Hand-over after the visit to the tool-supply distributor, small-workshop range.

Their customers are toolrooms and training shops. They mill flats, drill cross holes and grind flutes on small round parts, and can't justify a powered dividing head. They want a spin index fixture: a hand-worked fixture that stands on a machine table, grips round work in a 5C collet, holds it at any whole degree and also spins freely by hand. Volume is 3,000 a year.

**Has to fit**
- Standard 5C collets: body 31.75 mm, head 37.3 mm, seat 10° a side, length 83.3 mm, keyway 3.2 mm, tail thread 31.45 x 1.27 mm right hand.
- Their tailstocks: centre height 69.85 to 70.0 mm.
- Strap clamps that take an edge up to 20 mm high.

**Has to do**
- Pass 28.6 mm bar, the largest round 5C size, right through.
- Locate positively at all 360 whole degrees, with under 0.25° of total play.
- Hold at any angle in between against 4 N m.
- Slide the turning work at least 45 mm along its axis, for flutes.
- Pull the collet in with at least 1 kN for 150 N of hand force, and survive 200 N.
- Carry 300 N across the spindle at the collet's face.
- Run true within 0.02 mm at the collet seat, with the axis parallel to the table within 0.03 mm over 100 mm.

**Size and mass**
- At most 320 mm long with a collet in, 150 mm wide (the usual grinder chuck) and 150 mm high.
- At most 7 kg, so that one person can lift it on and off.

**Surroundings**
- Coolant, chips and grinding grit. Users oil it by hand. No air or power at the table.

## Design

## What the loads come to

Two things twist the spindle. A 300 N cut on the rim of a 28.6 mm bar gives 300 x 14.3 = 4.3 N m. Tightening the collet gives more: 200 N on the rim of an 88 mm handwheel is 8.8 N m, so that sizes the indexing parts. The cut also bends the spindle, and most when it is slid forward.

The 69.9 mm centre height limits everything that turns. A disc of 140 mm would touch the table.

## One degree from holes that fit

A plate with 360 holes is the obvious answer, but even at a radius of 63.5 mm the holes would be 1.1 mm apart. A worm drive gives fine steps, but it must be disengaged before the spindle can spin.

I use a vernier of holes. The disc has 36 holes, 10° apart, on a radius of 44 mm. A fixed sector on the housing has ten holes, 11° apart, on the same radius. Only one pair lines up at a time, and each sector hole adds one degree: 36 x 10 = 360 positions. Between 5 mm holes, 2.7 mm of steel remains in the disc and 3.4 mm of iron in the sector.

A loose pin of 4.97 mm joins them. At 8.8 N m it carries 8.8 / 0.044 = 200 N. The disc stands 4.5 mm off the sector, so bending governs: 200 N on a 7.9 mm lever gives about 130 MPa, which suits hardened 42CrMo4.

The disc is C45, 127 mm across and 6 mm thick, and clears the table by 6.4 mm. It extends past the 54 mm sector radius, so the long ticks can be read against an arrow on the sector's crown.

## A plain bore that lets the spindle slide

Ordinary ball bearings for a 45 mm shaft are 75 mm across. Their housing would reach into the path of the pin's head, whose inner edge is 35.5 mm from the axis. Thin ones fit, but the spindle would still have to slide through their inner rings.

So a ground 44.97 mm journal runs directly in a honed 45 mm bore, 100 mm long. Grey iron suits this slow, oiled running and casts to the housing's shape. The spindle is 16MnCr5, case-hardened, because collets, grit and screw points all work on its surfaces.

The journal rests on the bottom of the bore, 0.015 mm below the bore's axis. With the bore at 69.85 mm the work would lie that much too low for the tailstocks, so the bore is at 69.9 mm.

A 58 mm shoulder stops the spindle rearward. A collar on the journal stops it forward. Set back against the handwheel, the 11 mm collar leaves 164 - 100 - 11 = 53 mm of stroke.

## Closing the collet from the rear

A lever closer is quicker, but needs a pivot and a thrust ring that follow the sliding spindle. A draw tube with a handwheel needs neither, and the wheel also spins the work.

At a friction of 0.15, each newton of pull takes 2.85 N mm in the thread and 20.2 x 0.15 = 3.03 N mm under the hub, 5.9 in all. For 1 kN at 150 N the hand must push at least 39 mm from the axis. A 50 mm crank would do that, but its 20 mm grip would pass 9.9 mm over the table, where a hand doesn't fit and can be crushed as it spins the work. So I use a solid 88 mm handwheel, which leaves 69.9 - 44 = 25.9 mm for fingers. Eight hollows in its rim, 3 mm deep, give them a hold. The rim sits 14 mm behind the hub's front, so with the 11 mm collar there are still 25 mm between rim and housing at full stroke.

The hub bears on the spindle's tail, so the pull closes inside the spindle and never loads the housing. Three dog-point screws join hub and tube. Their dogs stop within the tube's wall and leave its 29 mm bore free. Held by the draw thread alone, tube and wheel could slide out at each change of collet. So an M4 keeper screw in the spindle's wall reaches into a groove round the tube, and unscrewing the wheel pushes the collet out. At the groove the tube is thinnest, 32 over 29 mm, and sees 1,490 / 144 = 10 MPa at the full 200 N.

A hardened M4 screw through the spindle's wall puts a 3 mm dog in the collet's keyway. Its countersunk head stays about 0.25 mm below the journal at its rim, so it passes the bore.

## Locking between the holes

An M12 aluminium knob presses straight down on the journal, and its soft tip doesn't mark the case. At a friction of 0.12 on the oiled journal, an estimated 900 N from firm fingers holds 2 x 0.12 x 900 x 22.5 = 4.9 N m.

It stands 82 mm back from the front face. Tightened there, it keeps the journal on the bottom of the bore against a downward cut: 900 x 82 far exceeds 300 x 87 at full stroke. It also leaves 33 mm for drawing the pin, which needs 31 mm to leave the sector. A hole through the knob feeds oil to the journal.

## Making 3,000 a year

**The housing** is sand cast in grey iron with 2° of draft. It parts on its plane of symmetry, with a core for the bore. Its 20 mm sector sits on an 11 mm barrel wall and needs its own riser. Bore and sector holes are machined in one set-up, because their relation is the indexing accuracy. The sole is ground parallel to the bore.

**Spindle, collar, locknut and draw tube** are turned from tube, which saves drilling out the core. The spindle is then hardened and ground, with a relief for the wheel. **Pin, key and knob** are turned from bar. So is **the handwheel**, from continuously cast grey iron, and its hollows are milled.

**The disc** is laser-cut as a ring, turned, and drilled from its finished bore. It is pressed 0.04 mm tight on its seat, so no play enters there. The M45 x 1.5 locknut clamps it against the shoulder.

**The nameplate** is 0.5 mm aluminium, rolled to the barrel.

Bought: collet, set screws and grooved rivets.

## Putting it together

1. Rivet the nameplate to the painted housing.
2. Screw the key into the spindle, press on the disc, and tighten the locknut to 60 N m with threadlocker.
3. Oil the spindle and slide it in from the front.
4. Fit the collar and its three screws, then the pin and the knob.
5. Join handwheel and draw tube with the dog screws.
6. Put the collet in from the front and screw the tube on from the rear.
7. With the hub against the spindle, turn the keeper screw down to the groove's floor and back half a turn, with threadlocker.

## Check against the brief

- **5C fit:** met before the disc is pressed on; guide 31.78 mm, mouth 37.3 mm, 10° a side. To be tested with a full-size collet afterwards, as the press fit narrows the guide to an estimated 31.76 mm. At the tight end of H7/s6, 0.059 mm, that becomes 31.75 mm and leaves no clearance, so the guide must be ground 0.02 mm wider before pressing.
- **28.6 mm bar:** met as drawn; 29 mm bore, and the key's tip is 14.4 mm from the axis against the bar's 14.3 mm, so its countersink mustn't be cut 0.1 mm too deep.
- **360 positions:** met.
- **Play under 0.25°:** met; the pin's play and tilt and the journal's play add to 0.12 mm at 44 mm, or 0.16°.
- **4 N m at any angle:** to be tested; 4.9 N m estimated.
- **45 mm slide:** met; 53 mm.
- **1 kN for 150 N:** to be tested. All the way round, 150 N on the handwheel's rim pulls 6.6 / 5.9 = 1.12 kN, and at the bottom of the hollows 6.15 / 5.9 = 1.04 kN. Whether a hand can put 150 N there is open.
- **200 N on the handwheel:** met in tube, pin and dog screws, whose three 4 mm dogs carry the 1,490 N pull at about 40 MPa in shear. The key is to be tested: if the cone slips, its dog takes about 280 N on a 1.3 mm line.
- **300 N at the collet:** met for strength; about 5 MPa in the spindle at full stroke.
- **Runout and parallelism:** to be tested on each matched spindle and housing, with the journal resting on the bottom of its bore.
- **Centre height:** met; the journal rests on the bottom of its bore, which puts the axis at 69.9 - 0.015 = 69.885 mm.
- **Clamp edge:** met; 15.5 mm, rising to 17 mm at the web before its fillet.
- **Size:** met; 224 mm long (240 mm with the collet pushed out), 127 mm wide, 133 mm high.
- **Mass:** met; about 6.4 kg.
- **Coolant, chips and grit:** not shown; the model has no wipers.

These weak spots stay open. The plain bore lets a sideways cut move the collet's face by up to 0.05 mm, and 0.08 mm at full stroke, against the 0.02 mm allowed for running true. The fit must be closer, unless the distributor says that this limit applies without a cut, which must still be asked. Only the close fit keeps grit out, so it needs frequent oil, and a wiper must be added at each end of the bore. The keeper screw meets its groove on a line of only 1 mm and would dent it under force: a stuck collet needs a tap on the hub. The releasing force must be worked out, and a second keeper added if one can't take it. The scale has no numerals, so the user counts from the longest tick.

design.py (build123d, millimetres) builds the pieces and their assembly, and ends with product, the parts list, where each made piece names the folder of its shop programs. Its other words: bodies: what moves as one, the first standing still; joins: how the copies of a body hold; joints: a tree, each at 0 in the pose drawn; after: joints that move first; holds_by: the pair that keeps a setting, or hand, or load; stops: copies that meet at the end of a range; couples: gears, screws, belts and cables; order: each copy with the way it comes from, and how far; show: about six seconds of the product at work; stands: false if it is held, hung or bolted down; mounted: what a wall, door or bench holds; comes_out: pulls right out; yearly: how many are made in a year; spec: the ratings, loads, sizes and flows of such a product.

FILE: design.py
"""5C spin index fixture. The spindle lies along x, and x = 0 is the housing's front face."""
from math import acos, cos, degrees, radians, sin, tan

from build123d import *


CENTRE_HEIGHT = 69.9  # of the bore; the journal rests on its bottom, 0.015 lower
FIT = 0.03  # play of the close fits, taken off the shaft
EDGE = 0.5  # chamfer on turned edges
ROOT_R = 0.5  # inside corners of hardened pieces
DRILL_POINT = 0.3  # length of a drill's point, in diameters
KNURL_TEETH, KNURL_ANGLE = 48, 30  # diamond knurls

# Housing
HOUSING_L, BASE_W, BASE_T, WEB_W, BARREL_D, BORE_D = 100, 111, 15.5, 32, 67, 45
DRAFT = 2  # degrees, on the casting
FOOT_R, NECK_R, ROUND_R = 5, 4, 2  # web to base, web to barrel, top edge of the base
HOUSING_EDGE = 0.8
SECTOR_R, SECTOR_W, SECTOR_FOOT, SECTOR_EDGE, SECTOR_ROOT_R = 54, 20, 8, 1.5, 3
VERNIER_HOLES, VERNIER_PITCH = 10, 11
VERNIER_START = VERNIER_PITCH * (VERNIER_HOLES - 1) / 2  # hole 0, from the top
INDEX_R, INDEX_D, INDEX_EDGE = 44, 5, 0.4  # one hole circle in sector and disc
VERNIER_LEAD = 0.6  # countersink where the pin goes in
ARROW_TIP, ARROW_L, ARROW_ANGLE = 2, 5.5, 15
MARK_W, MARK_DEPTH = 0.7, 0.35  # engraved lines, a 90 degree vee

# 5C collet, its seat and its 1.238 in x 20 draw thread
COLLET_D, COLLET_HEAD_D, COLLET_ANGLE, COLLET_L = 31.75, 37.3, 10, 83.3
DRAW_D, DRAW_PITCH, COLLET_THREAD_L = 31.45, 1.27, 19
KEYWAY_W, KEYWAY_R, KEYWAY_L = 3.2, 14.2, 42
COLLET_CROWN, COLLET_BORE, SLIT_W, SLIT_L = 3, 20, 1, 55
GUIDE_D = COLLET_D + FIT  # a full-size collet slides in it
CONE_L = (COLLET_HEAD_D - GUIDE_D) / 2 / tan(radians(COLLET_ANGLE))

# Spindle, measured from the shoulder's thrust face
NOSE_Z, NOSE_D, TAIL_Z, SPINDLE_EDGE = -31, 41, 162, 0.8
JOURNAL_D = BORE_D - FIT
SHOULDER_D, SHOULDER_T, DISC_BORE, SEAT_L = 58, 4.5, 46, 5
SEAT_GRIP, SEAT_LEAD, SEAT_LEAD_D = 0.04, 0.7, 45.6  # a press fit, H7/s6: it centres and drives the disc without play
NUT_THREAD_D, NUT_PITCH, NUT_THREAD_Z = 45, 1.5, -18.5  # M45 x 1.5
RELIEF_W, THREAD_RELIEF_D, GRIND_RELIEF_D = 2.5, 42.5, 44.2
GUIDE_END_Z, TUBE_BORE_D = 27, 36.5

# Collet key: a solid M4 x 0.5 dog-point screw. Its countersunk head sets its depth and shuts the hole
KEY_Z, KEY_R, KEY_SINK_D = 20, 14.4, 7.5  # its place in the spindle
KEY_THREAD_D, KEY_PITCH, KEY_NECK_D, KEY_NECK_L = 4, 0.5, 3.3, 1.2
KEY_DOG_D, KEY_DOG_L, KEY_EDGE = 3, 1.5, 0.1  # for the 5C keyway
KEY_HEAD_D, KEY_RIM, KEY_SLOT = 6, 0.3, 1

# Index disc and locknut
DISC_D, DISC_T, DISC_HOLES = 127, 6, 36
TICK_R, LONG_TICK, SHORT_TICK = 50.5, 6.5, 4
ZERO_TICK = 11
DISC_READING = 125
NUT_D, NUT_T = 58, 8
SPANNER_HOLES, SPANNER_D, SPANNER_DEPTH = 4, 5, 4  # for a DIN 1810 B 58-62 pin spanner

# Travel collar and its ISO 4026 set screws
COLLAR_D, COLLAR_T, COLLAR_GAP, COLLAR_TURN = 57, 11, 2.5, 14
SET_SCREWS, SET_D, SET_PITCH, SET_HEX, COLLAR_SCREW_L, COLLAR_SOCKET = 3, 6, 1, 3, 6, 2

# Lock knob, M12
KNOB_X, KNOB_D, KNOB_T, KNOB_EDGE, KNOB_KNURL = 82, 25.5, 12, 1, 0.6
KNOB_THREAD_D, KNOB_PITCH, KNOB_SHANK_L, OIL_CUP_D, OIL_CUP_EDGE = 12, 1.75, 19, 6, 1
KNOB_NECK_D, KNOB_NECK_L, KNOB_TIP_EDGE, OIL_CUP_DEPTH, OIL_HOLE_D = 9.5, 3, 1.3, 9, 3

# Index pin, measured from its tip
PIN_L, PIN_NECK_D, PIN_CONE_L, PIN_HEAD_D, PIN_HEAD_L, PIN_EDGE, PIN_KNURL = 34, 9, 4.5, 17, 8, 0.8, 0.4
PIN_D = INDEX_D - FIT
PIN_TIP_D, PIN_LEAD = 4, 1.2

# Nameplate and its ISO 8746 drive rivets
PLATE_L, PLATE_W, PLATE_T, PLATE_CORNER, PLATE_X, PLATE_ANGLE = 52, 26, 0.5, 1.5, 68.5, 57.5
RIVET_EDGE, RIVET_HOLE_D, RIVET_D, RIVET_L, RIVET_HEAD_D, RIVET_HEAD_T = 1.8, 1.8, 1.4, 4, 2.4, 0.8
RIVET_DEPTH, RIVET_RIDGE_D, RIVET_RIDGE_R = 4.5, 1.5, 0.1  # the hole, and the ridges that bite in it

TUBE_D, TUBE_ID, TUBE_L, TUBE_THREAD_L, TUBE_RELIEF_D, TUBE_RELIEF_W = 36, 29, 157, 22, 32, 3
HUB_BORE, DOG_HOLE_D, TUBE_NECK_D, TUBE_NECK_L = 35.5, 4.1, 34.4, 1.5
HUB_SCREW_L, HUB_SOCKET, DOG_D, DOG_L = 10, 3.5, 4, 3  # ISO 4028 M6: the dogs sit in the tube's wall and leave its bore free
# Handwheel, measured from its thrust face. The rim stands behind the hub's screws
WHEEL_D, RIM_Z, RIM_EDGE = 88, 16, 1.5
HUB_D, HUB_L, HUB_ROUND, THRUST_D, THRUST_L = 55, 28, 1.5, 44, 2
HOLLOWS, HOLLOW_R, HOLLOW_DEPTH = 8, 12, 3  # for the fingers

# Keeper: an ISO 4026 M4 set screw in the spindle's wall, in a groove round the draw tube.
# The lock knob never reaches its place, nor do the collar's screws with the collar at either end of its travel
KEEPER_Z, KEEPER_D, KEEPER_PITCH, KEEPER_HEX, KEEPER_L, KEEPER_SOCKET = 150, 4, 0.7, 2, 5, 1.5
GROOVE_D, GROOVE_W = 32, 4.5

# Places that follow from the sizes
DISC_Z = -SHOULDER_T - DISC_T
COLLAR_Z = HOUSING_L + COLLAR_GAP
COLLET_Z = NOSE_Z - COLLET_CROWN
TUBE_Z = TAIL_Z + HUB_L - TUBE_L
HUB_SCREW_Z = (THRUST_L + RIM_Z) / 2
SEAT_Z, SEAT_D = -SHOULDER_T - SEAT_L, DISC_BORE + SEAT_GRIP
KEY_CONE_Z = JOURNAL_D / 2 - (KEY_SINK_D - KEY_THREAD_D) / 2 - KEY_R
KEY_L = KEY_CONE_Z + (KEY_HEAD_D - KEY_THREAD_D) / 2 + KEY_RIM
DOG_HOLE_Z = TAIL_Z + HUB_SCREW_Z - TUBE_Z
GROOVE_Z = KEEPER_Z - TUBE_Z - GROOVE_W / 2
KEEPER_R = GROOVE_D / 2 + KEEPER_PITCH / 2 + KEEPER_L  # half a turn off the groove's floor
TUBE_SEAT_D = HUB_BORE - FIT
HUB_SCREW_R = TUBE_SEAT_D / 2 - DOG_L + HUB_SCREW_L
SECTOR_BACK = SECTOR_W + tan(radians(DRAFT)) * (SECTOR_R - SECTOR_EDGE - INDEX_R)
PIN_GAP = DISC_Z + PIN_L - SECTOR_BACK - tan(radians(DRAFT)) * PIN_NECK_D / 2
PIN_OUT = KNOB_X - KNOB_D / 2 - (DISC_Z + PIN_L + PIN_CONE_L + PIN_HEAD_L)
KNOB_Z = CENTRE_HEIGHT + JOURNAL_D / 2
COLLAR_TRAVEL = TAIL_Z + THRUST_L - COLLAR_Z - COLLAR_T
PLATE_MID_R = (BARREL_D + PLATE_T) / 2
VERNIER_ANGLES = [VERNIER_START - VERNIER_PITCH * n for n in range(VERNIER_HOLES)]
PIN_ANGLE = VERNIER_ANGLES[DISC_READING % VERNIER_HOLES]
SET_ANGLES = [360 / SET_SCREWS * n for n in range(SET_SCREWS)]
SPANNER_ANGLES = [360 / SPANNER_HOLES * n for n in range(SPANNER_HOLES)]
RIVET_SITES = [(u * (PLATE_L / 2 - RIVET_EDGE), v * degrees((PLATE_W / 2 - RIVET_EDGE) / PLATE_MID_R))
               for u in (-1, 1) for v in (-1, 1)]  # along the plate, and degrees round it
TICKS = [(LONG_TICK, -VERNIER_START), (SHORT_TICK, 180 / DISC_HOLES - VERNIER_START)]  # length, first angle
BELOW = (Align.CENTER, Align.CENTER, Align.MAX)
ABOVE = (Align.CENTER, Align.CENTER, Align.MIN)


def on_axis(x=0, angle=0):
    """A place on the spindle's axis: z points rearward, x leans by angle from the top toward -y."""
    return Plane((0, 0, CENTRE_HEIGHT), x_dir=(0, 0, 1), z_dir=(1, 0, 0)).location * Location((0, 0, x), (0, 0, angle))


def radial(r, z, angle=0):
    """A place on a round piece, with its z pointing outward."""
    return Rot(0, 0, angle) * Location((r, 0, z), (0, 90, 0))


def rivet_places(r):
    return [on_axis(PLATE_X, PLATE_ANGLE) * radial(r, z, angle) for z, angle in RIVET_SITES]


def ring_edge(part, d, z):
    """The circular edge of that diameter at that height."""
    return min(part.edges().filter_by(GeomType.CIRCLE), key=lambda edge: abs(edge.radius - d / 2) + abs(edge.arc_center.Z - z))


def drilled(d, depth):
    """A blind hole down from z = 0, with the point of a 118 degree drill."""
    return turned((0, 0), (d, 0), (d, -depth), (0, -depth - DRILL_POINT * d))


def corners(sketch, *places):
    """The sketch's corners that lie nearest to these (x, y)."""
    return [sketch.vertices().sort_by_distance((x, y, 0))[0] for x, y in places]


def turned(*outline):
    """A solid of revolution about z from (diameter, z) corners; a third number chamfers that corner."""
    with BuildPart() as body:
        with BuildSketch(Plane.XZ) as section:
            Polygon(*[(d / 2, z) for d, z, *_ in outline], align=None)
            for d, z, *edge in outline:
                if edge:
                    chamfer(corners(section, (d / 2, z)), edge[0])
        revolve(axis=Axis.Z)
    return body.part


def engraved_line(length):
    """What the pointed cutter takes out along x from the origin, in a face at z = 0."""
    with BuildPart() as line:
        with BuildSketch(Plane.YZ):
            Polygon((0, -MARK_DEPTH), (MARK_W, MARK_DEPTH), (-MARK_W, MARK_DEPTH), align=None)
        extrude(amount=length)
        with Locations((0, 0, 0), (length, 0, 0)):
            Cone(0, MARK_W, 2 * MARK_DEPTH, rotation=(0, 0, 90))
    return line.part


def knurl_grooves(d, z, length, depth, hand):
    """The right-handed (1) or left-handed (-1) grooves of a diamond knurl, from z up."""
    twist = hand * degrees(2 * length * tan(radians(KNURL_ANGLE)) / d)
    with BuildSketch() as vee:
        Polygon((d / 2 - depth, 0), (d / 2 + depth / 4, -1.25 * depth), (d / 2 + depth / 4, 1.25 * depth), align=None)
    groove = Solid.extrude_linear_with_rotation(vee.face(), (0, 0, 0), (0, 0, length), twist)
    return [Location((0, 0, z), (0, 0, 360 / KNURL_TEETH * (n + hand / 4))) * groove for n in range(KNURL_TEETH)]


def housing_casting(stock=0):
    """Base, web, barrel and sector, with stock on sole, ends and rim. The mould parts at y = 0."""
    slope, barrel_r, rim_r = tan(radians(DRAFT)), BARREL_D / 2, SECTOR_R + stock
    foot_z, sector_z = BASE_T + slope * (BASE_W - WEB_W) / 2, CENTRE_HEIGHT + SECTOR_FOOT
    root_x = SECTOR_W + slope * (SECTOR_R - SECTOR_EDGE - barrel_r)
    with BuildPart() as casting:
        with BuildSketch(Plane.YZ.offset(-stock)) as sector:
            with Locations((0, sector_z)):
                Polygon((0, -slope * barrel_r), (BARREL_D, slope * barrel_r), (0, BASE_W), (-BARREL_D, slope * barrel_r),
                        align=None)
            with Locations((0, CENTRE_HEIGHT)):
                Circle(barrel_r)
            fillet(corners(sector, (-barrel_r, sector_z), (barrel_r, sector_z)), SECTOR_ROOT_R)
        extrude(amount=2 * SECTOR_W)
        with BuildSketch(Plane.XY.offset(CENTRE_HEIGHT)) as rim:
            Polygon((-stock, 0), (HOUSING_L, 0), (HOUSING_L, barrel_r), (root_x, barrel_r),
                    (SECTOR_W, SECTOR_R - SECTOR_EDGE), (SECTOR_W - SECTOR_EDGE - stock, rim_r), (-stock, rim_r), align=None)
            fillet(corners(rim, (root_x, barrel_r)), SECTOR_ROOT_R)
        revolve(axis=Axis((0, 0, CENTRE_HEIGHT), (1, 0, 0)), mode=Mode.INTERSECT)
        with BuildSketch(Plane.YZ.offset(-stock)) as body:
            Polygon((-BASE_W / 2, -stock), (BASE_W / 2, -stock), (BASE_W / 2, BASE_T), (WEB_W / 2, foot_z),
                    (WEB_W / 2, CENTRE_HEIGHT), (-WEB_W / 2, CENTRE_HEIGHT), (-WEB_W / 2, foot_z), (-BASE_W / 2, BASE_T),
                    align=None)
            with Locations((0, CENTRE_HEIGHT)):
                Circle(barrel_r)
            for width, z, radius in ((BASE_W, BASE_T, ROUND_R), (WEB_W, foot_z, FOOT_R), (WEB_W, CENTRE_HEIGHT - barrel_r, NECK_R)):
                fillet(corners(body, (-width / 2, z), (width / 2, z)), radius)
        extrude(amount=HOUSING_L + 2 * stock)
    return casting.part


def make_housing():
    with BuildPart() as housing:
        add(housing_casting())
        with Locations(on_axis()):
            Cylinder(BORE_D / 2, HOUSING_L, align=ABOVE, mode=Mode.SUBTRACT)
        front, rear = housing.faces().sort_by(Axis.X)[0], housing.faces().sort_by(Axis.X)[-1]
        chamfer(rear.edges() + front.inner_wires().edges(), HOUSING_EDGE)
        with Locations([on_axis(0, angle) * Pos(INDEX_R, 0, 0) * Rot(180, 0, 0) for angle in VERNIER_ANGLES]):
            CounterSinkHole(INDEX_D / 2, INDEX_D / 2 + INDEX_EDGE, SECTOR_W + SECTOR_EDGE, 90)
        with Locations([on_axis(SECTOR_BACK - VERNIER_LEAD, angle) * Pos(INDEX_R, 0, 0) for angle in VERNIER_ANGLES]):
            Cone(INDEX_D / 2, INDEX_D / 2 + 2 * VERNIER_LEAD, 2 * VERNIER_LEAD, align=ABOVE, mode=Mode.SUBTRACT)
        with Locations((KNOB_X, 0, CENTRE_HEIGHT)):
            Cylinder(KNOB_THREAD_D / 2, BARREL_D, align=ABOVE, mode=Mode.SUBTRACT)
        with Locations(rivet_places(BARREL_D / 2)):
            add(drilled(RIVET_D, RIVET_DEPTH), mode=Mode.SUBTRACT)
        for side in (-1, 1):  # the reading mark
            with Locations(Location((ARROW_TIP, 0, CENTRE_HEIGHT + SECTOR_R), (0, 0, side * ARROW_ANGLE))):
                add(engraved_line(ARROW_L), mode=Mode.SUBTRACT)
    return housing.part


def make_spindle():
    with BuildPart() as spindle:
        add(turned((NOSE_D, NOSE_Z, SPINDLE_EDGE), (NOSE_D, NUT_THREAD_Z - (NUT_THREAD_D - NOSE_D) / 2), (NUT_THREAD_D, NUT_THREAD_Z),
                   (NUT_THREAD_D, SEAT_Z), (SEAT_LEAD_D, SEAT_Z), (SEAT_D, SEAT_Z + SEAT_LEAD), (SEAT_D, -SHOULDER_T),
                   (SHOULDER_D, -SHOULDER_T, EDGE), (SHOULDER_D, 0, EDGE), (JOURNAL_D, 0, SPINDLE_EDGE), (JOURNAL_D, TAIL_Z, SPINDLE_EDGE),
                   (TUBE_BORE_D, TAIL_Z, EDGE), (TUBE_BORE_D, GUIDE_END_Z),
                   (GUIDE_D, GUIDE_END_Z), (GUIDE_D, NOSE_Z + CONE_L), (COLLET_HEAD_D, NOSE_Z)))  # the last three: 5C seat
        fillet(ring_edge(spindle, SEAT_D, -SHOULDER_T), ROOT_R)
        for d, z in ((THREAD_RELIEF_D, SEAT_Z - RELIEF_W / 2), (GRIND_RELIEF_D, RELIEF_W / 2)):
            with Locations((0, 0, z)):
                Torus((d + RELIEF_W) / 2, RELIEF_W / 2, mode=Mode.SUBTRACT)
        with Locations(radial(JOURNAL_D / 2, KEY_Z)):
            CounterSinkHole(KEY_THREAD_D / 2, KEY_SINK_D / 2, JOURNAL_D / 2, 90)
        with Locations(radial(JOURNAL_D / 2, KEEPER_Z)):
            CounterSinkHole(KEEPER_D / 2, KEEPER_D / 2 + EDGE, JOURNAL_D / 2, 90)
    return spindle.part


def make_key():
    """The tip is at z = 0."""
    neck_z = KEY_CONE_Z - KEY_NECK_L
    with BuildPart() as key:
        add(turned((0, 0), (KEY_DOG_D, 0, KEY_EDGE), (KEY_DOG_D, KEY_DOG_L), (KEY_THREAD_D, KEY_DOG_L + KEY_PITCH), (KEY_THREAD_D, neck_z),
                   (KEY_NECK_D, neck_z), (KEY_NECK_D, KEY_CONE_Z), (KEY_THREAD_D, KEY_CONE_Z), (KEY_HEAD_D, KEY_L - KEY_RIM),
                   (KEY_HEAD_D, KEY_L), (0, KEY_L)))
        with Locations((0, 0, KEY_L)):
            Box(2 * KEY_HEAD_D, KEY_SLOT, KEY_SLOT, align=BELOW, mode=Mode.SUBTRACT)
    return key.part


def make_disc():
    """The scale is on the face at z = 0. A long tick meets the reading mark when the pin is in hole 0."""
    with BuildPart() as disc:
        add(turned((DISC_BORE, 0, EDGE), (DISC_D, 0, EDGE), (DISC_D, -DISC_T, EDGE), (DISC_BORE, -DISC_T, EDGE)))
        with PolarLocations(INDEX_R, DISC_HOLES):
            CounterSinkHole(INDEX_D / 2, INDEX_D / 2 + INDEX_EDGE, DISC_T, 90)
            with Locations(Location((0, 0, -DISC_T), (180, 0, 0))):  # the holes' edges on the plain face
                CounterSinkHole(INDEX_D / 2, INDEX_D / 2 + INDEX_EDGE, DISC_T / 2, 90)
        add(Rot(0, 0, -VERNIER_START) * Pos(TICK_R, 0, 0) * engraved_line(ZERO_TICK), mode=Mode.SUBTRACT)
        for length, start in TICKS:
            with PolarLocations(TICK_R, DISC_HOLES, start):
                add(engraved_line(length), mode=Mode.SUBTRACT)
    return disc.part


def make_locknut():
    with BuildPart() as nut:
        add(turned((NUT_THREAD_D, 0), (NUT_D, 0, EDGE), (NUT_D, -NUT_T, EDGE), (NUT_THREAD_D, -NUT_T)))
        with Locations([radial(NUT_D / 2, -NUT_T / 2, angle) for angle in SPANNER_ANGLES]):
            add(drilled(SPANNER_D, SPANNER_DEPTH), mode=Mode.SUBTRACT)
    return nut.part


def make_collar():
    with BuildPart() as collar:
        add(turned((BORE_D, 0, EDGE), (COLLAR_D, 0, EDGE), (COLLAR_D, COLLAR_T, EDGE), (BORE_D, COLLAR_T, EDGE)))
        with Locations([radial(COLLAR_D / 2, COLLAR_T / 2, angle) for angle in SET_ANGLES]):
            Hole(SET_D / 2, COLLAR_D / 2)
    return collar.part


def make_knob():
    """The tip is at z = 0."""
    top, neck_z = KNOB_SHANK_L + KNOB_T, KNOB_SHANK_L - KNOB_NECK_L
    with BuildPart() as knob:
        add(turned((OIL_HOLE_D, 0), (KNOB_THREAD_D, 0, KNOB_TIP_EDGE), (KNOB_THREAD_D, neck_z), (KNOB_NECK_D, neck_z),
                   (KNOB_NECK_D, KNOB_SHANK_L), (KNOB_D, KNOB_SHANK_L, KNOB_EDGE), (KNOB_D, top, KNOB_EDGE),
                   (OIL_CUP_D + 2 * OIL_CUP_EDGE, top), (OIL_HOLE_D, top - OIL_CUP_EDGE - (OIL_CUP_D - OIL_HOLE_D) / 2)))
        with Locations((0, 0, top)):
            add(drilled(OIL_CUP_D, OIL_CUP_DEPTH), mode=Mode.SUBTRACT)
        for hand in (1, -1):
            add(knurl_grooves(KNOB_D, KNOB_SHANK_L, KNOB_T, KNOB_KNURL, hand), mode=Mode.SUBTRACT)
    return knob.part


def make_index_pin():
    """The tip is at z = 0."""
    head_z = PIN_L + PIN_CONE_L
    with BuildPart() as pin:
        add(turned((0, 0), (PIN_TIP_D, 0), (PIN_D, PIN_LEAD), (PIN_D, PIN_L), (PIN_NECK_D, PIN_L), (PIN_HEAD_D, head_z),
                   (PIN_HEAD_D, head_z + PIN_HEAD_L, PIN_EDGE), (0, head_z + PIN_HEAD_L)))
        fillet(ring_edge(pin, PIN_D, PIN_L), ROOT_R)
        for hand in (1, -1):
            add(knurl_grooves(PIN_HEAD_D, head_z - EDGE, PIN_HEAD_L + EDGE, PIN_KNURL, hand), mode=Mode.SUBTRACT)
    return pin.part


def make_nameplate():
    """Rolled to the barrel, about z; its middle lies on +x."""
    span = degrees(PLATE_W / PLATE_MID_R)
    with BuildPart() as plate:
        with BuildSketch(Plane.XZ.rotated((0, 0, -span / 2))):
            with Locations((PLATE_MID_R, 0)):
                Rectangle(PLATE_T, PLATE_L)
        revolve(axis=Axis.Z, revolution_arc=span)
        fillet(plate.edges().sort_by(SortBy.LENGTH)[:4], PLATE_CORNER)
        with Locations([radial(PLATE_MID_R, z, angle) for z, angle in RIVET_SITES]):
            Cylinder(RIVET_HOLE_D / 2, 2 * PLATE_T, mode=Mode.SUBTRACT)
    return plate.part


def make_draw_tube():
    """The 5C draw thread begins at z = 0. With the hub against the step, its screws meet their holes."""
    relief_end, step_z = TUBE_THREAD_L + TUBE_RELIEF_W, TUBE_L - HUB_L
    with BuildPart() as tube:
        add(turned((DRAW_D, 0), (TUBE_D, 0, EDGE), (TUBE_D, GROOVE_Z), (GROOVE_D, GROOVE_Z), (GROOVE_D, GROOVE_Z + GROOVE_W),
                   (TUBE_D, GROOVE_Z + GROOVE_W), (TUBE_D, step_z), (TUBE_NECK_D, step_z), (TUBE_NECK_D, step_z + TUBE_NECK_L),
                   (TUBE_SEAT_D, step_z + TUBE_NECK_L), (TUBE_SEAT_D, TUBE_L, EDGE), (TUBE_ID, TUBE_L, EDGE), (TUBE_ID, relief_end),
                   (TUBE_RELIEF_D, relief_end), (TUBE_RELIEF_D, TUBE_THREAD_L), (DRAW_D, TUBE_THREAD_L)))
        with Locations([radial(0, DOG_HOLE_Z, angle) for angle in SET_ANGLES]):
            Cylinder(DOG_HOLE_D / 2, TUBE_D, align=ABOVE, mode=Mode.SUBTRACT)
    return tube.part


def make_handwheel():
    """The thrust face is at z = 0."""
    with BuildPart() as wheel:
        add(turned((HUB_BORE, 0), (THRUST_D, 0), (THRUST_D, THRUST_L), (HUB_D, THRUST_L, EDGE), (HUB_D, RIM_Z),
                   (WHEEL_D, RIM_Z, RIM_EDGE), (WHEEL_D, HUB_L, RIM_EDGE), (HUB_BORE, HUB_L)))
        fillet(ring_edge(wheel, HUB_D, RIM_Z), HUB_ROUND)
        with PolarLocations(WHEEL_D / 2 - HOLLOW_DEPTH + HOLLOW_R, HOLLOWS):
            Cylinder(HOLLOW_R, 3 * HUB_L, mode=Mode.SUBTRACT)
        with Locations([radial(0, HUB_SCREW_Z, angle) for angle in SET_ANGLES]):
            Cylinder(SET_D / 2, HUB_D, align=ABOVE, mode=Mode.SUBTRACT)
    return wheel.part


def make_collet():
    """5C round collet, its face at z = 0."""
    thread_z = COLLET_L - COLLET_THREAD_L
    cone_end = COLLET_CROWN + (COLLET_HEAD_D - COLLET_D) / 2 / tan(radians(COLLET_ANGLE))
    with BuildPart() as collet:
        add(turned((COLLET_BORE, 0), (COLLET_HEAD_D - 4 * COLLET_CROWN, 0), (COLLET_HEAD_D, COLLET_CROWN), (COLLET_D, cone_end),
                   (COLLET_D, thread_z), (DRAW_D, thread_z), (DRAW_D, COLLET_L, DRAW_PITCH), (COLLET_BORE, COLLET_L)))
        with PolarLocations(COLLET_D / 2, 3, 60):
            Box(COLLET_D / 2, SLIT_W, SLIT_L, align=ABOVE, mode=Mode.SUBTRACT)
        with Locations((KEYWAY_R, 0, COLLET_L)):
            Box(KEYWAY_W, KEYWAY_W, KEYWAY_L, align=(Align.MIN, Align.CENTER, Align.MAX), mode=Mode.SUBTRACT)
    return collet.part


def make_set_screw(length, socket, dog=0, d=SET_D, pitch=SET_PITCH, across=SET_HEX):
    """ISO 4026, or ISO 4028 with a dog point; its socket face at z = 0."""
    point = [(d, dog - length, EDGE), (DOG_D, dog - length), (DOG_D, -length)] if dog else [(d, -length, pitch)]
    with BuildPart() as screw:
        add(turned((0, 0), (d, 0, EDGE), *point, (0, -length)))
        with BuildSketch():
            RegularPolygon(across / 2, 6, major_radius=False)
        extrude(amount=-socket, mode=Mode.SUBTRACT)
    return screw.part


def make_rivet():
    with BuildPart() as rivet:
        with BuildSketch(Plane.XZ):
            with BuildLine():
                TangentArc((0, RIVET_HEAD_T), (RIVET_HEAD_D / 2, 0), tangent=(1, 0))
                Polyline((RIVET_HEAD_D / 2, 0), (0, 0), (0, RIVET_HEAD_T))
            make_face()
        revolve(axis=Axis.Z)
        with BuildSketch():
            Circle(RIVET_D / 2)
            with PolarLocations(RIVET_RIDGE_D / 2 - RIVET_RIDGE_R, 6):
                Circle(RIVET_RIDGE_R)
        extrude(amount=-RIVET_L)
    return rivet.part


if __name__ == "__main__":
    rivet = make_rivet()
    collar_screw, hub_screw = make_set_screw(COLLAR_SCREW_L, COLLAR_SOCKET), make_set_screw(HUB_SCREW_L, HUB_SOCKET, DOG_L)
    spindle_at, collar_at, wheel_at = on_axis(0, PIN_ANGLE), on_axis(COLLAR_Z, COLLAR_TURN), on_axis(TAIL_Z)
    assembly = Compound(children=[
        Location() * make_housing(),  # Housing-1
        on_axis(PLATE_X, PLATE_ANGLE) * make_nameplate(),  # Nameplate-1
        *[place * rivet for place in rivet_places(BARREL_D / 2 + PLATE_T)],  # Rivet
        Location((KNOB_X, 0, KNOB_Z)) * make_knob(),  # Lock knob-1
        spindle_at * Location((INDEX_R, 0, DISC_Z)) * make_index_pin(),  # Index pin-1
        spindle_at * make_spindle(),  # Spindle-1
        spindle_at * radial(KEY_R, KEY_Z) * make_key(),  # Collet key-1
        spindle_at * radial(KEEPER_R, KEEPER_Z) * make_set_screw(KEEPER_L, KEEPER_SOCKET, 0, KEEPER_D, KEEPER_PITCH, KEEPER_HEX),  # Keeper screw-1
        on_axis(-SHOULDER_T, VERNIER_START - DISC_READING) * make_disc(),  # Index disc-1
        on_axis(DISC_Z) * make_locknut(),  # Locknut-1
        collar_at * make_collar(),  # Collar-1
        *[collar_at * radial(JOURNAL_D / 2 + COLLAR_SCREW_L, COLLAR_T / 2, a) * collar_screw for a in SET_ANGLES],  # Collar screw
        on_axis(COLLET_Z, PIN_ANGLE) * make_collet(),  # Collet-1
        on_axis(TUBE_Z) * make_draw_tube(),  # Draw tube-1
        wheel_at * make_handwheel(),  # Handwheel-1
        *[wheel_at * radial(HUB_SCREW_R, HUB_SCREW_Z, a) * hub_screw for a in SET_ANGLES],  # Hub screw
    ])

ALONG, ON_AXIS = [1, 0, 0], [0, 0, CENTRE_HEIGHT]
PIN_CLEAR, KNOB_EASED, KNOB_OUT, DRAW_TURN = 12, 180, 7 * 360, 12.5 * 360
FREED = {"pin": PIN_CLEAR, "lock": KNOB_EASED}
COLLAR_SCREWS, HUB_SCREWS = ([f"{name} screw-{n + 1}" for n in range(SET_SCREWS)] for name in ("Collar", "Hub"))
RIVETS = [f"Rivet-{n + 1}" for n in range(len(RIVET_SITES))]


def inward(copy, angle, travel):
    """The step that puts a copy in toward the spindle's axis, from that angle off the top."""
    return {"put": [copy], "from": [0, -sin(radians(angle)), cos(radians(angle))], "travel": travel}


def thread(male, d, pitch, start, end):
    return {"male": male, "d": d, "pitch": pitch, "from": start, "to": end}


product = {
    "name": "5C spin index fixture",
    "yearly": 3000,
    "pieces": {
        # Sole, end faces, sector rim and bore are bare iron, and the paint is a hammered one
        "Housing": {"folder": "housing", "material": "cast iron", "finish": "#9aa0a0 paint",
                    "threads": [thread(False, KNOB_THREAD_D, KNOB_PITCH, [KNOB_X, 0, CENTRE_HEIGHT + BARREL_D / 2], [KNOB_X, 0, KNOB_Z])]},
        "Spindle": {"folder": "spindle", "material": "case-hardening steel 16MnCr5", "finish": "ground steel",
                    "threads": [thread(True, NUT_THREAD_D, NUT_PITCH, [0, 0, NUT_THREAD_Z], [0, 0, SEAT_Z - RELIEF_W]),
                                thread(False, KEY_THREAD_D, KEY_PITCH, [KEY_R + KEY_CONE_Z, 0, KEY_Z], [GUIDE_D / 2, 0, KEY_Z]),
                                thread(False, KEEPER_D, KEEPER_PITCH, [KEEPER_R, 0, KEEPER_Z], [TUBE_BORE_D / 2, 0, KEEPER_Z])]},
        "Collet key": {"folder": "key", "material": "case-hardening steel 16MnCr5", "finish": "blackened steel",
                       "threads": [thread(True, KEY_THREAD_D, KEY_PITCH, [0, 0, KEY_DOG_L], [0, 0, KEY_CONE_Z - KEY_NECK_L])]},
        "Index disc": {"folder": "disc", "material": "steel C45", "finish": "blackened steel"},
        "Locknut": {"folder": "locknut", "material": "steel C45", "finish": "blackened steel",
                    "threads": [thread(False, NUT_THREAD_D, NUT_PITCH, [0, 0, 0], [0, 0, -NUT_T])]},
        "Collar": {"folder": "collar", "material": "steel C45", "finish": "blackened steel"},
        "Lock knob": {"folder": "knob", "material": "aluminium 6061-T6", "finish": "aluminium",
                      "threads": [thread(True, KNOB_THREAD_D, KNOB_PITCH, [0, 0, 0], [0, 0, KNOB_SHANK_L - KNOB_NECK_L])]},
        # The ground shank is masked and stays bright
        "Index pin": {"folder": "index_pin", "material": "alloy steel 42CrMo4", "finish": "blackened steel"},
        "Nameplate": {"folder": "nameplate", "material": "aluminium 1050-H14", "finish": "black paint"},
        "Draw tube": {"folder": "draw_tube", "material": "steel C45", "finish": "blackened steel",
                      "threads": [thread(False, DRAW_D, DRAW_PITCH, [0, 0, 0], [0, 0, TUBE_THREAD_L])]},
        # Bore and thrust face are bare iron
        "Handwheel": {"folder": "handwheel", "material": "cast iron", "finish": "#9aa0a0 paint"},
        "Collet": {"bought": "5C round collet 20 mm", "material": "hardened tool steel", "finish": "ground steel", "grams": 310,
                   "threads": [thread(True, DRAW_D, DRAW_PITCH, [0, 0, COLLET_L], [0, 0, COLLET_L - COLLET_THREAD_L])]},
        "Collar screw": {"bought": "ISO4026 M6x6", "finish": "blackened steel"},
        "Hub screw": {"bought": "dog-point set screw M6 x 10, ISO 4028, 45H", "material": "alloy steel 45H", "finish": "blackened steel",
                        "grams": 1.4, "threads": [thread(True, SET_D, SET_PITCH, [0, 0, 0], [0, 0, DOG_L - HUB_SCREW_L])]},
        "Keeper screw": {"bought": "flat-point set screw M4 x 5, ISO 4026, 45H", "material": "alloy steel 45H", "finish": "blackened steel",
                         "grams": 0.35, "threads": [thread(True, KEEPER_D, KEEPER_PITCH, [0, 0, 0], [0, 0, -KEEPER_L])]},
        "Rivet": {"bought": "grooved pin 1.4 x 4, round head, steel, ISO 8746", "material": "mild steel", "finish": "brass", "grams": 0.065},
    },
    "bodies": {
        "housing": ["Housing-1", "Nameplate-1", *RIVETS],
        "spindle": ["Spindle-1", "Collet key-1", "Index disc-1", "Locknut-1", "Keeper screw-1"],
        "collar": ["Collar-1", *COLLAR_SCREWS],
        "knob": ["Lock knob-1"],
        "pin": ["Index pin-1"],
        "collet": ["Collet-1"],
        "wheel": ["Draw tube-1", "Handwheel-1", *HUB_SCREWS],
    },
    # Locknut (60 N m), collet key and hub screws are tightened with medium threadlocker, which also holds the keeper screw
    "joins": [["Index disc-1", "Spindle-1", "press"], *[[r, "Housing-1", "press"] for r in RIVETS]],
    "joints": [
        {"name": "lock", "type": "screw", "on": "housing", "moves": "knob", "at": [KNOB_X, 0, KNOB_Z], "axis": [0, 0, 1],
         "pitch": KNOB_PITCH, "range": [0, KNOB_OUT], "comes_out": True},
        # The pin also turns in its hole, and goes into any of the ten
        {"name": "pin", "type": "slide", "on": "housing", "moves": "pin", "at": list((on_axis(0, PIN_ANGLE) * Pos(INDEX_R, 0, 0)).position),
         "axis": ALONG, "range": [-PIN_GAP, PIN_OUT], "comes_out": True},
        # Turning asks only for the pin out and the knob eased; the collar is set back for sliding alone
        {"name": "spindle", "type": "turn-slide", "on": "housing", "moves": "spindle", "at": ON_AXIS, "axis": ALONG,
         "range": {"slide": [-COLLAR_GAP - COLLAR_TRAVEL, 0]}, "after": {**FREED, "collar": COLLAR_TRAVEL},
         "holds_by": ["Lock knob-1", "Spindle-1"]},
        # The collar moves once its three screws are eased, and then it turns as well
        {"name": "collar", "type": "slide", "on": "spindle", "moves": "collar", "at": ON_AXIS, "axis": ALONG,
         "range": [-COLLAR_GAP, COLLAR_TRAVEL], "holds_by": ["Collar screw-1", "Spindle-1"]},
        # The keeper screw holds the closer in the spindle, so unscrewing it pushes the collet out.
        # Just past this range the thread lets go, and the collet pulls right out
        {"name": "wheel", "type": "hinge", "on": "spindle", "moves": "wheel", "at": ON_AXIS, "axis": ALONG, "range": [0, DRAW_TURN],
         "holds_by": ["Draw tube-1", "Collet-1"]},
        # On undersize work the fingers spring in and the collet draws a few tenths past 0
        {"name": "collet", "type": "slide", "on": "spindle", "moves": "collet", "at": ON_AXIS, "axis": ALONG,
         "range": [-DRAW_PITCH * DRAW_TURN / 360, 0]},
    ],
    "couples": [{"follows": "collet", "drive": "wheel", "ratio": -DRAW_PITCH / 360, "between": ["Collet-1", "Draw tube-1"]}],
    "stops": [
        {"joint": "lock", "at": 0, "between": ["Lock knob-1", "Spindle-1"]},
        {"joint": "pin", "at": -PIN_GAP, "between": ["Index pin-1", "Housing-1"]},
        {"joint": "pin", "at": PIN_OUT, "between": ["Index pin-1", "Lock knob-1"]},  # from the top holes only; the pin is out by then
        {"joint": "spindle.slide", "at": 0, "between": ["Spindle-1", "Housing-1"]},
        {"joint": "spindle.slide", "at": -COLLAR_GAP - COLLAR_TRAVEL, "between": ["Collar-1", "Housing-1"]},
        {"joint": "collar", "at": -COLLAR_GAP, "between": ["Collar-1", "Housing-1"]},
        {"joint": "collar", "at": COLLAR_TRAVEL, "between": ["Collar-1", "Handwheel-1"]},
        {"joint": "collet", "at": 0, "between": ["Collet-1", "Spindle-1"]},
    ],
    "order": [
        {"put": ["Housing-1"]},
        inward("Nameplate-1", PLATE_ANGLE, 20),
        *[inward(r, PLATE_ANGLE + angle, 10) for r, (_, angle) in zip(RIVETS, RIVET_SITES)],
        {"group": "spindle", "steps": [
            {"put": ["Spindle-1"]},
            inward("Collet key-1", PIN_ANGLE, 15),
            {"put": ["Index disc-1"], "from": [-1, 0, 0], "travel": 35},
            {"put": ["Locknut-1"], "from": [-1, 0, 0], "travel": 30}]},
        {"put": ["@spindle"], "from": [-1, 0, 0], "travel": 170},
        {"put": ["Collar-1"], "from": ALONG, "travel": 70},
        *[inward(screw, COLLAR_TURN + angle, 10) for screw, angle in zip(COLLAR_SCREWS, SET_ANGLES)],
        {"put": ["Index pin-1"], "from": ALONG, "travel": PIN_OUT},
        inward("Lock knob-1", 0, 20),
        {"put": ["Collet-1"], "from": [-1, 0, 0], "travel": 90},
        {"group": "closer", "steps": [
            {"put": ["Draw tube-1"]},
            {"put": ["Handwheel-1"], "from": ALONG, "travel": 30},
            *[inward(screw, angle, 15) for screw, angle in zip(HUB_SCREWS, SET_ANGLES)]]},
        {"put": ["@closer"], "from": ALONG, "travel": 135},
        inward("Keeper screw-1", PIN_ANGLE, 15),
    ],
    "show": [
        {"move": {"wheel": 360}, "seconds": 0.7},
        {"move": {"wheel": 0}, "seconds": 0.7},
        {"move": FREED, "seconds": 0.6},
        {"move": {"spindle.turn": 90}, "seconds": 0.8},
        {"move": {"pin": 0, "lock": 0}, "seconds": 0.6},
        {"move": {**FREED, "collar": COLLAR_TRAVEL}, "seconds": 0.7},
        {"move": {"spindle.turn": 360, "spindle.slide": -COLLAR_TRAVEL}, "seconds": 1.2},
        {"move": {"spindle.slide": 0}, "seconds": 0.7},
    ],
    "mounted": ["Housing-1"],  # strap clamps on its flanges hold it to the machine's table
    "stands": False,
    "spec": {
        "mates": [["Spindle-1", "5C spindle"]],
        "size": [TAIL_Z + HUB_L - COLLET_Z, DISC_D, CENTRE_HEIGHT + DISC_D / 2],
        "grams": 6400,
        # The thread runs free over this travel, and pulls at its end
        "work": [{"drive": "wheel", "by": "hand", "out": "collet", "travel": DRAW_PITCH * DRAW_TURN / 360, "newtons": 1000}],
        "loads": [{"on": "Spindle-1", "newtons": 300, "way": [0, 0, -1], "at": [NOSE_Z, 0, CENTRE_HEIGHT]},
                  {"joint": "wheel", "newton_metres": 8.8}, {"on": "Handwheel-1", "newtons": 200, "way": [0, 1, 0]}],
    },
}
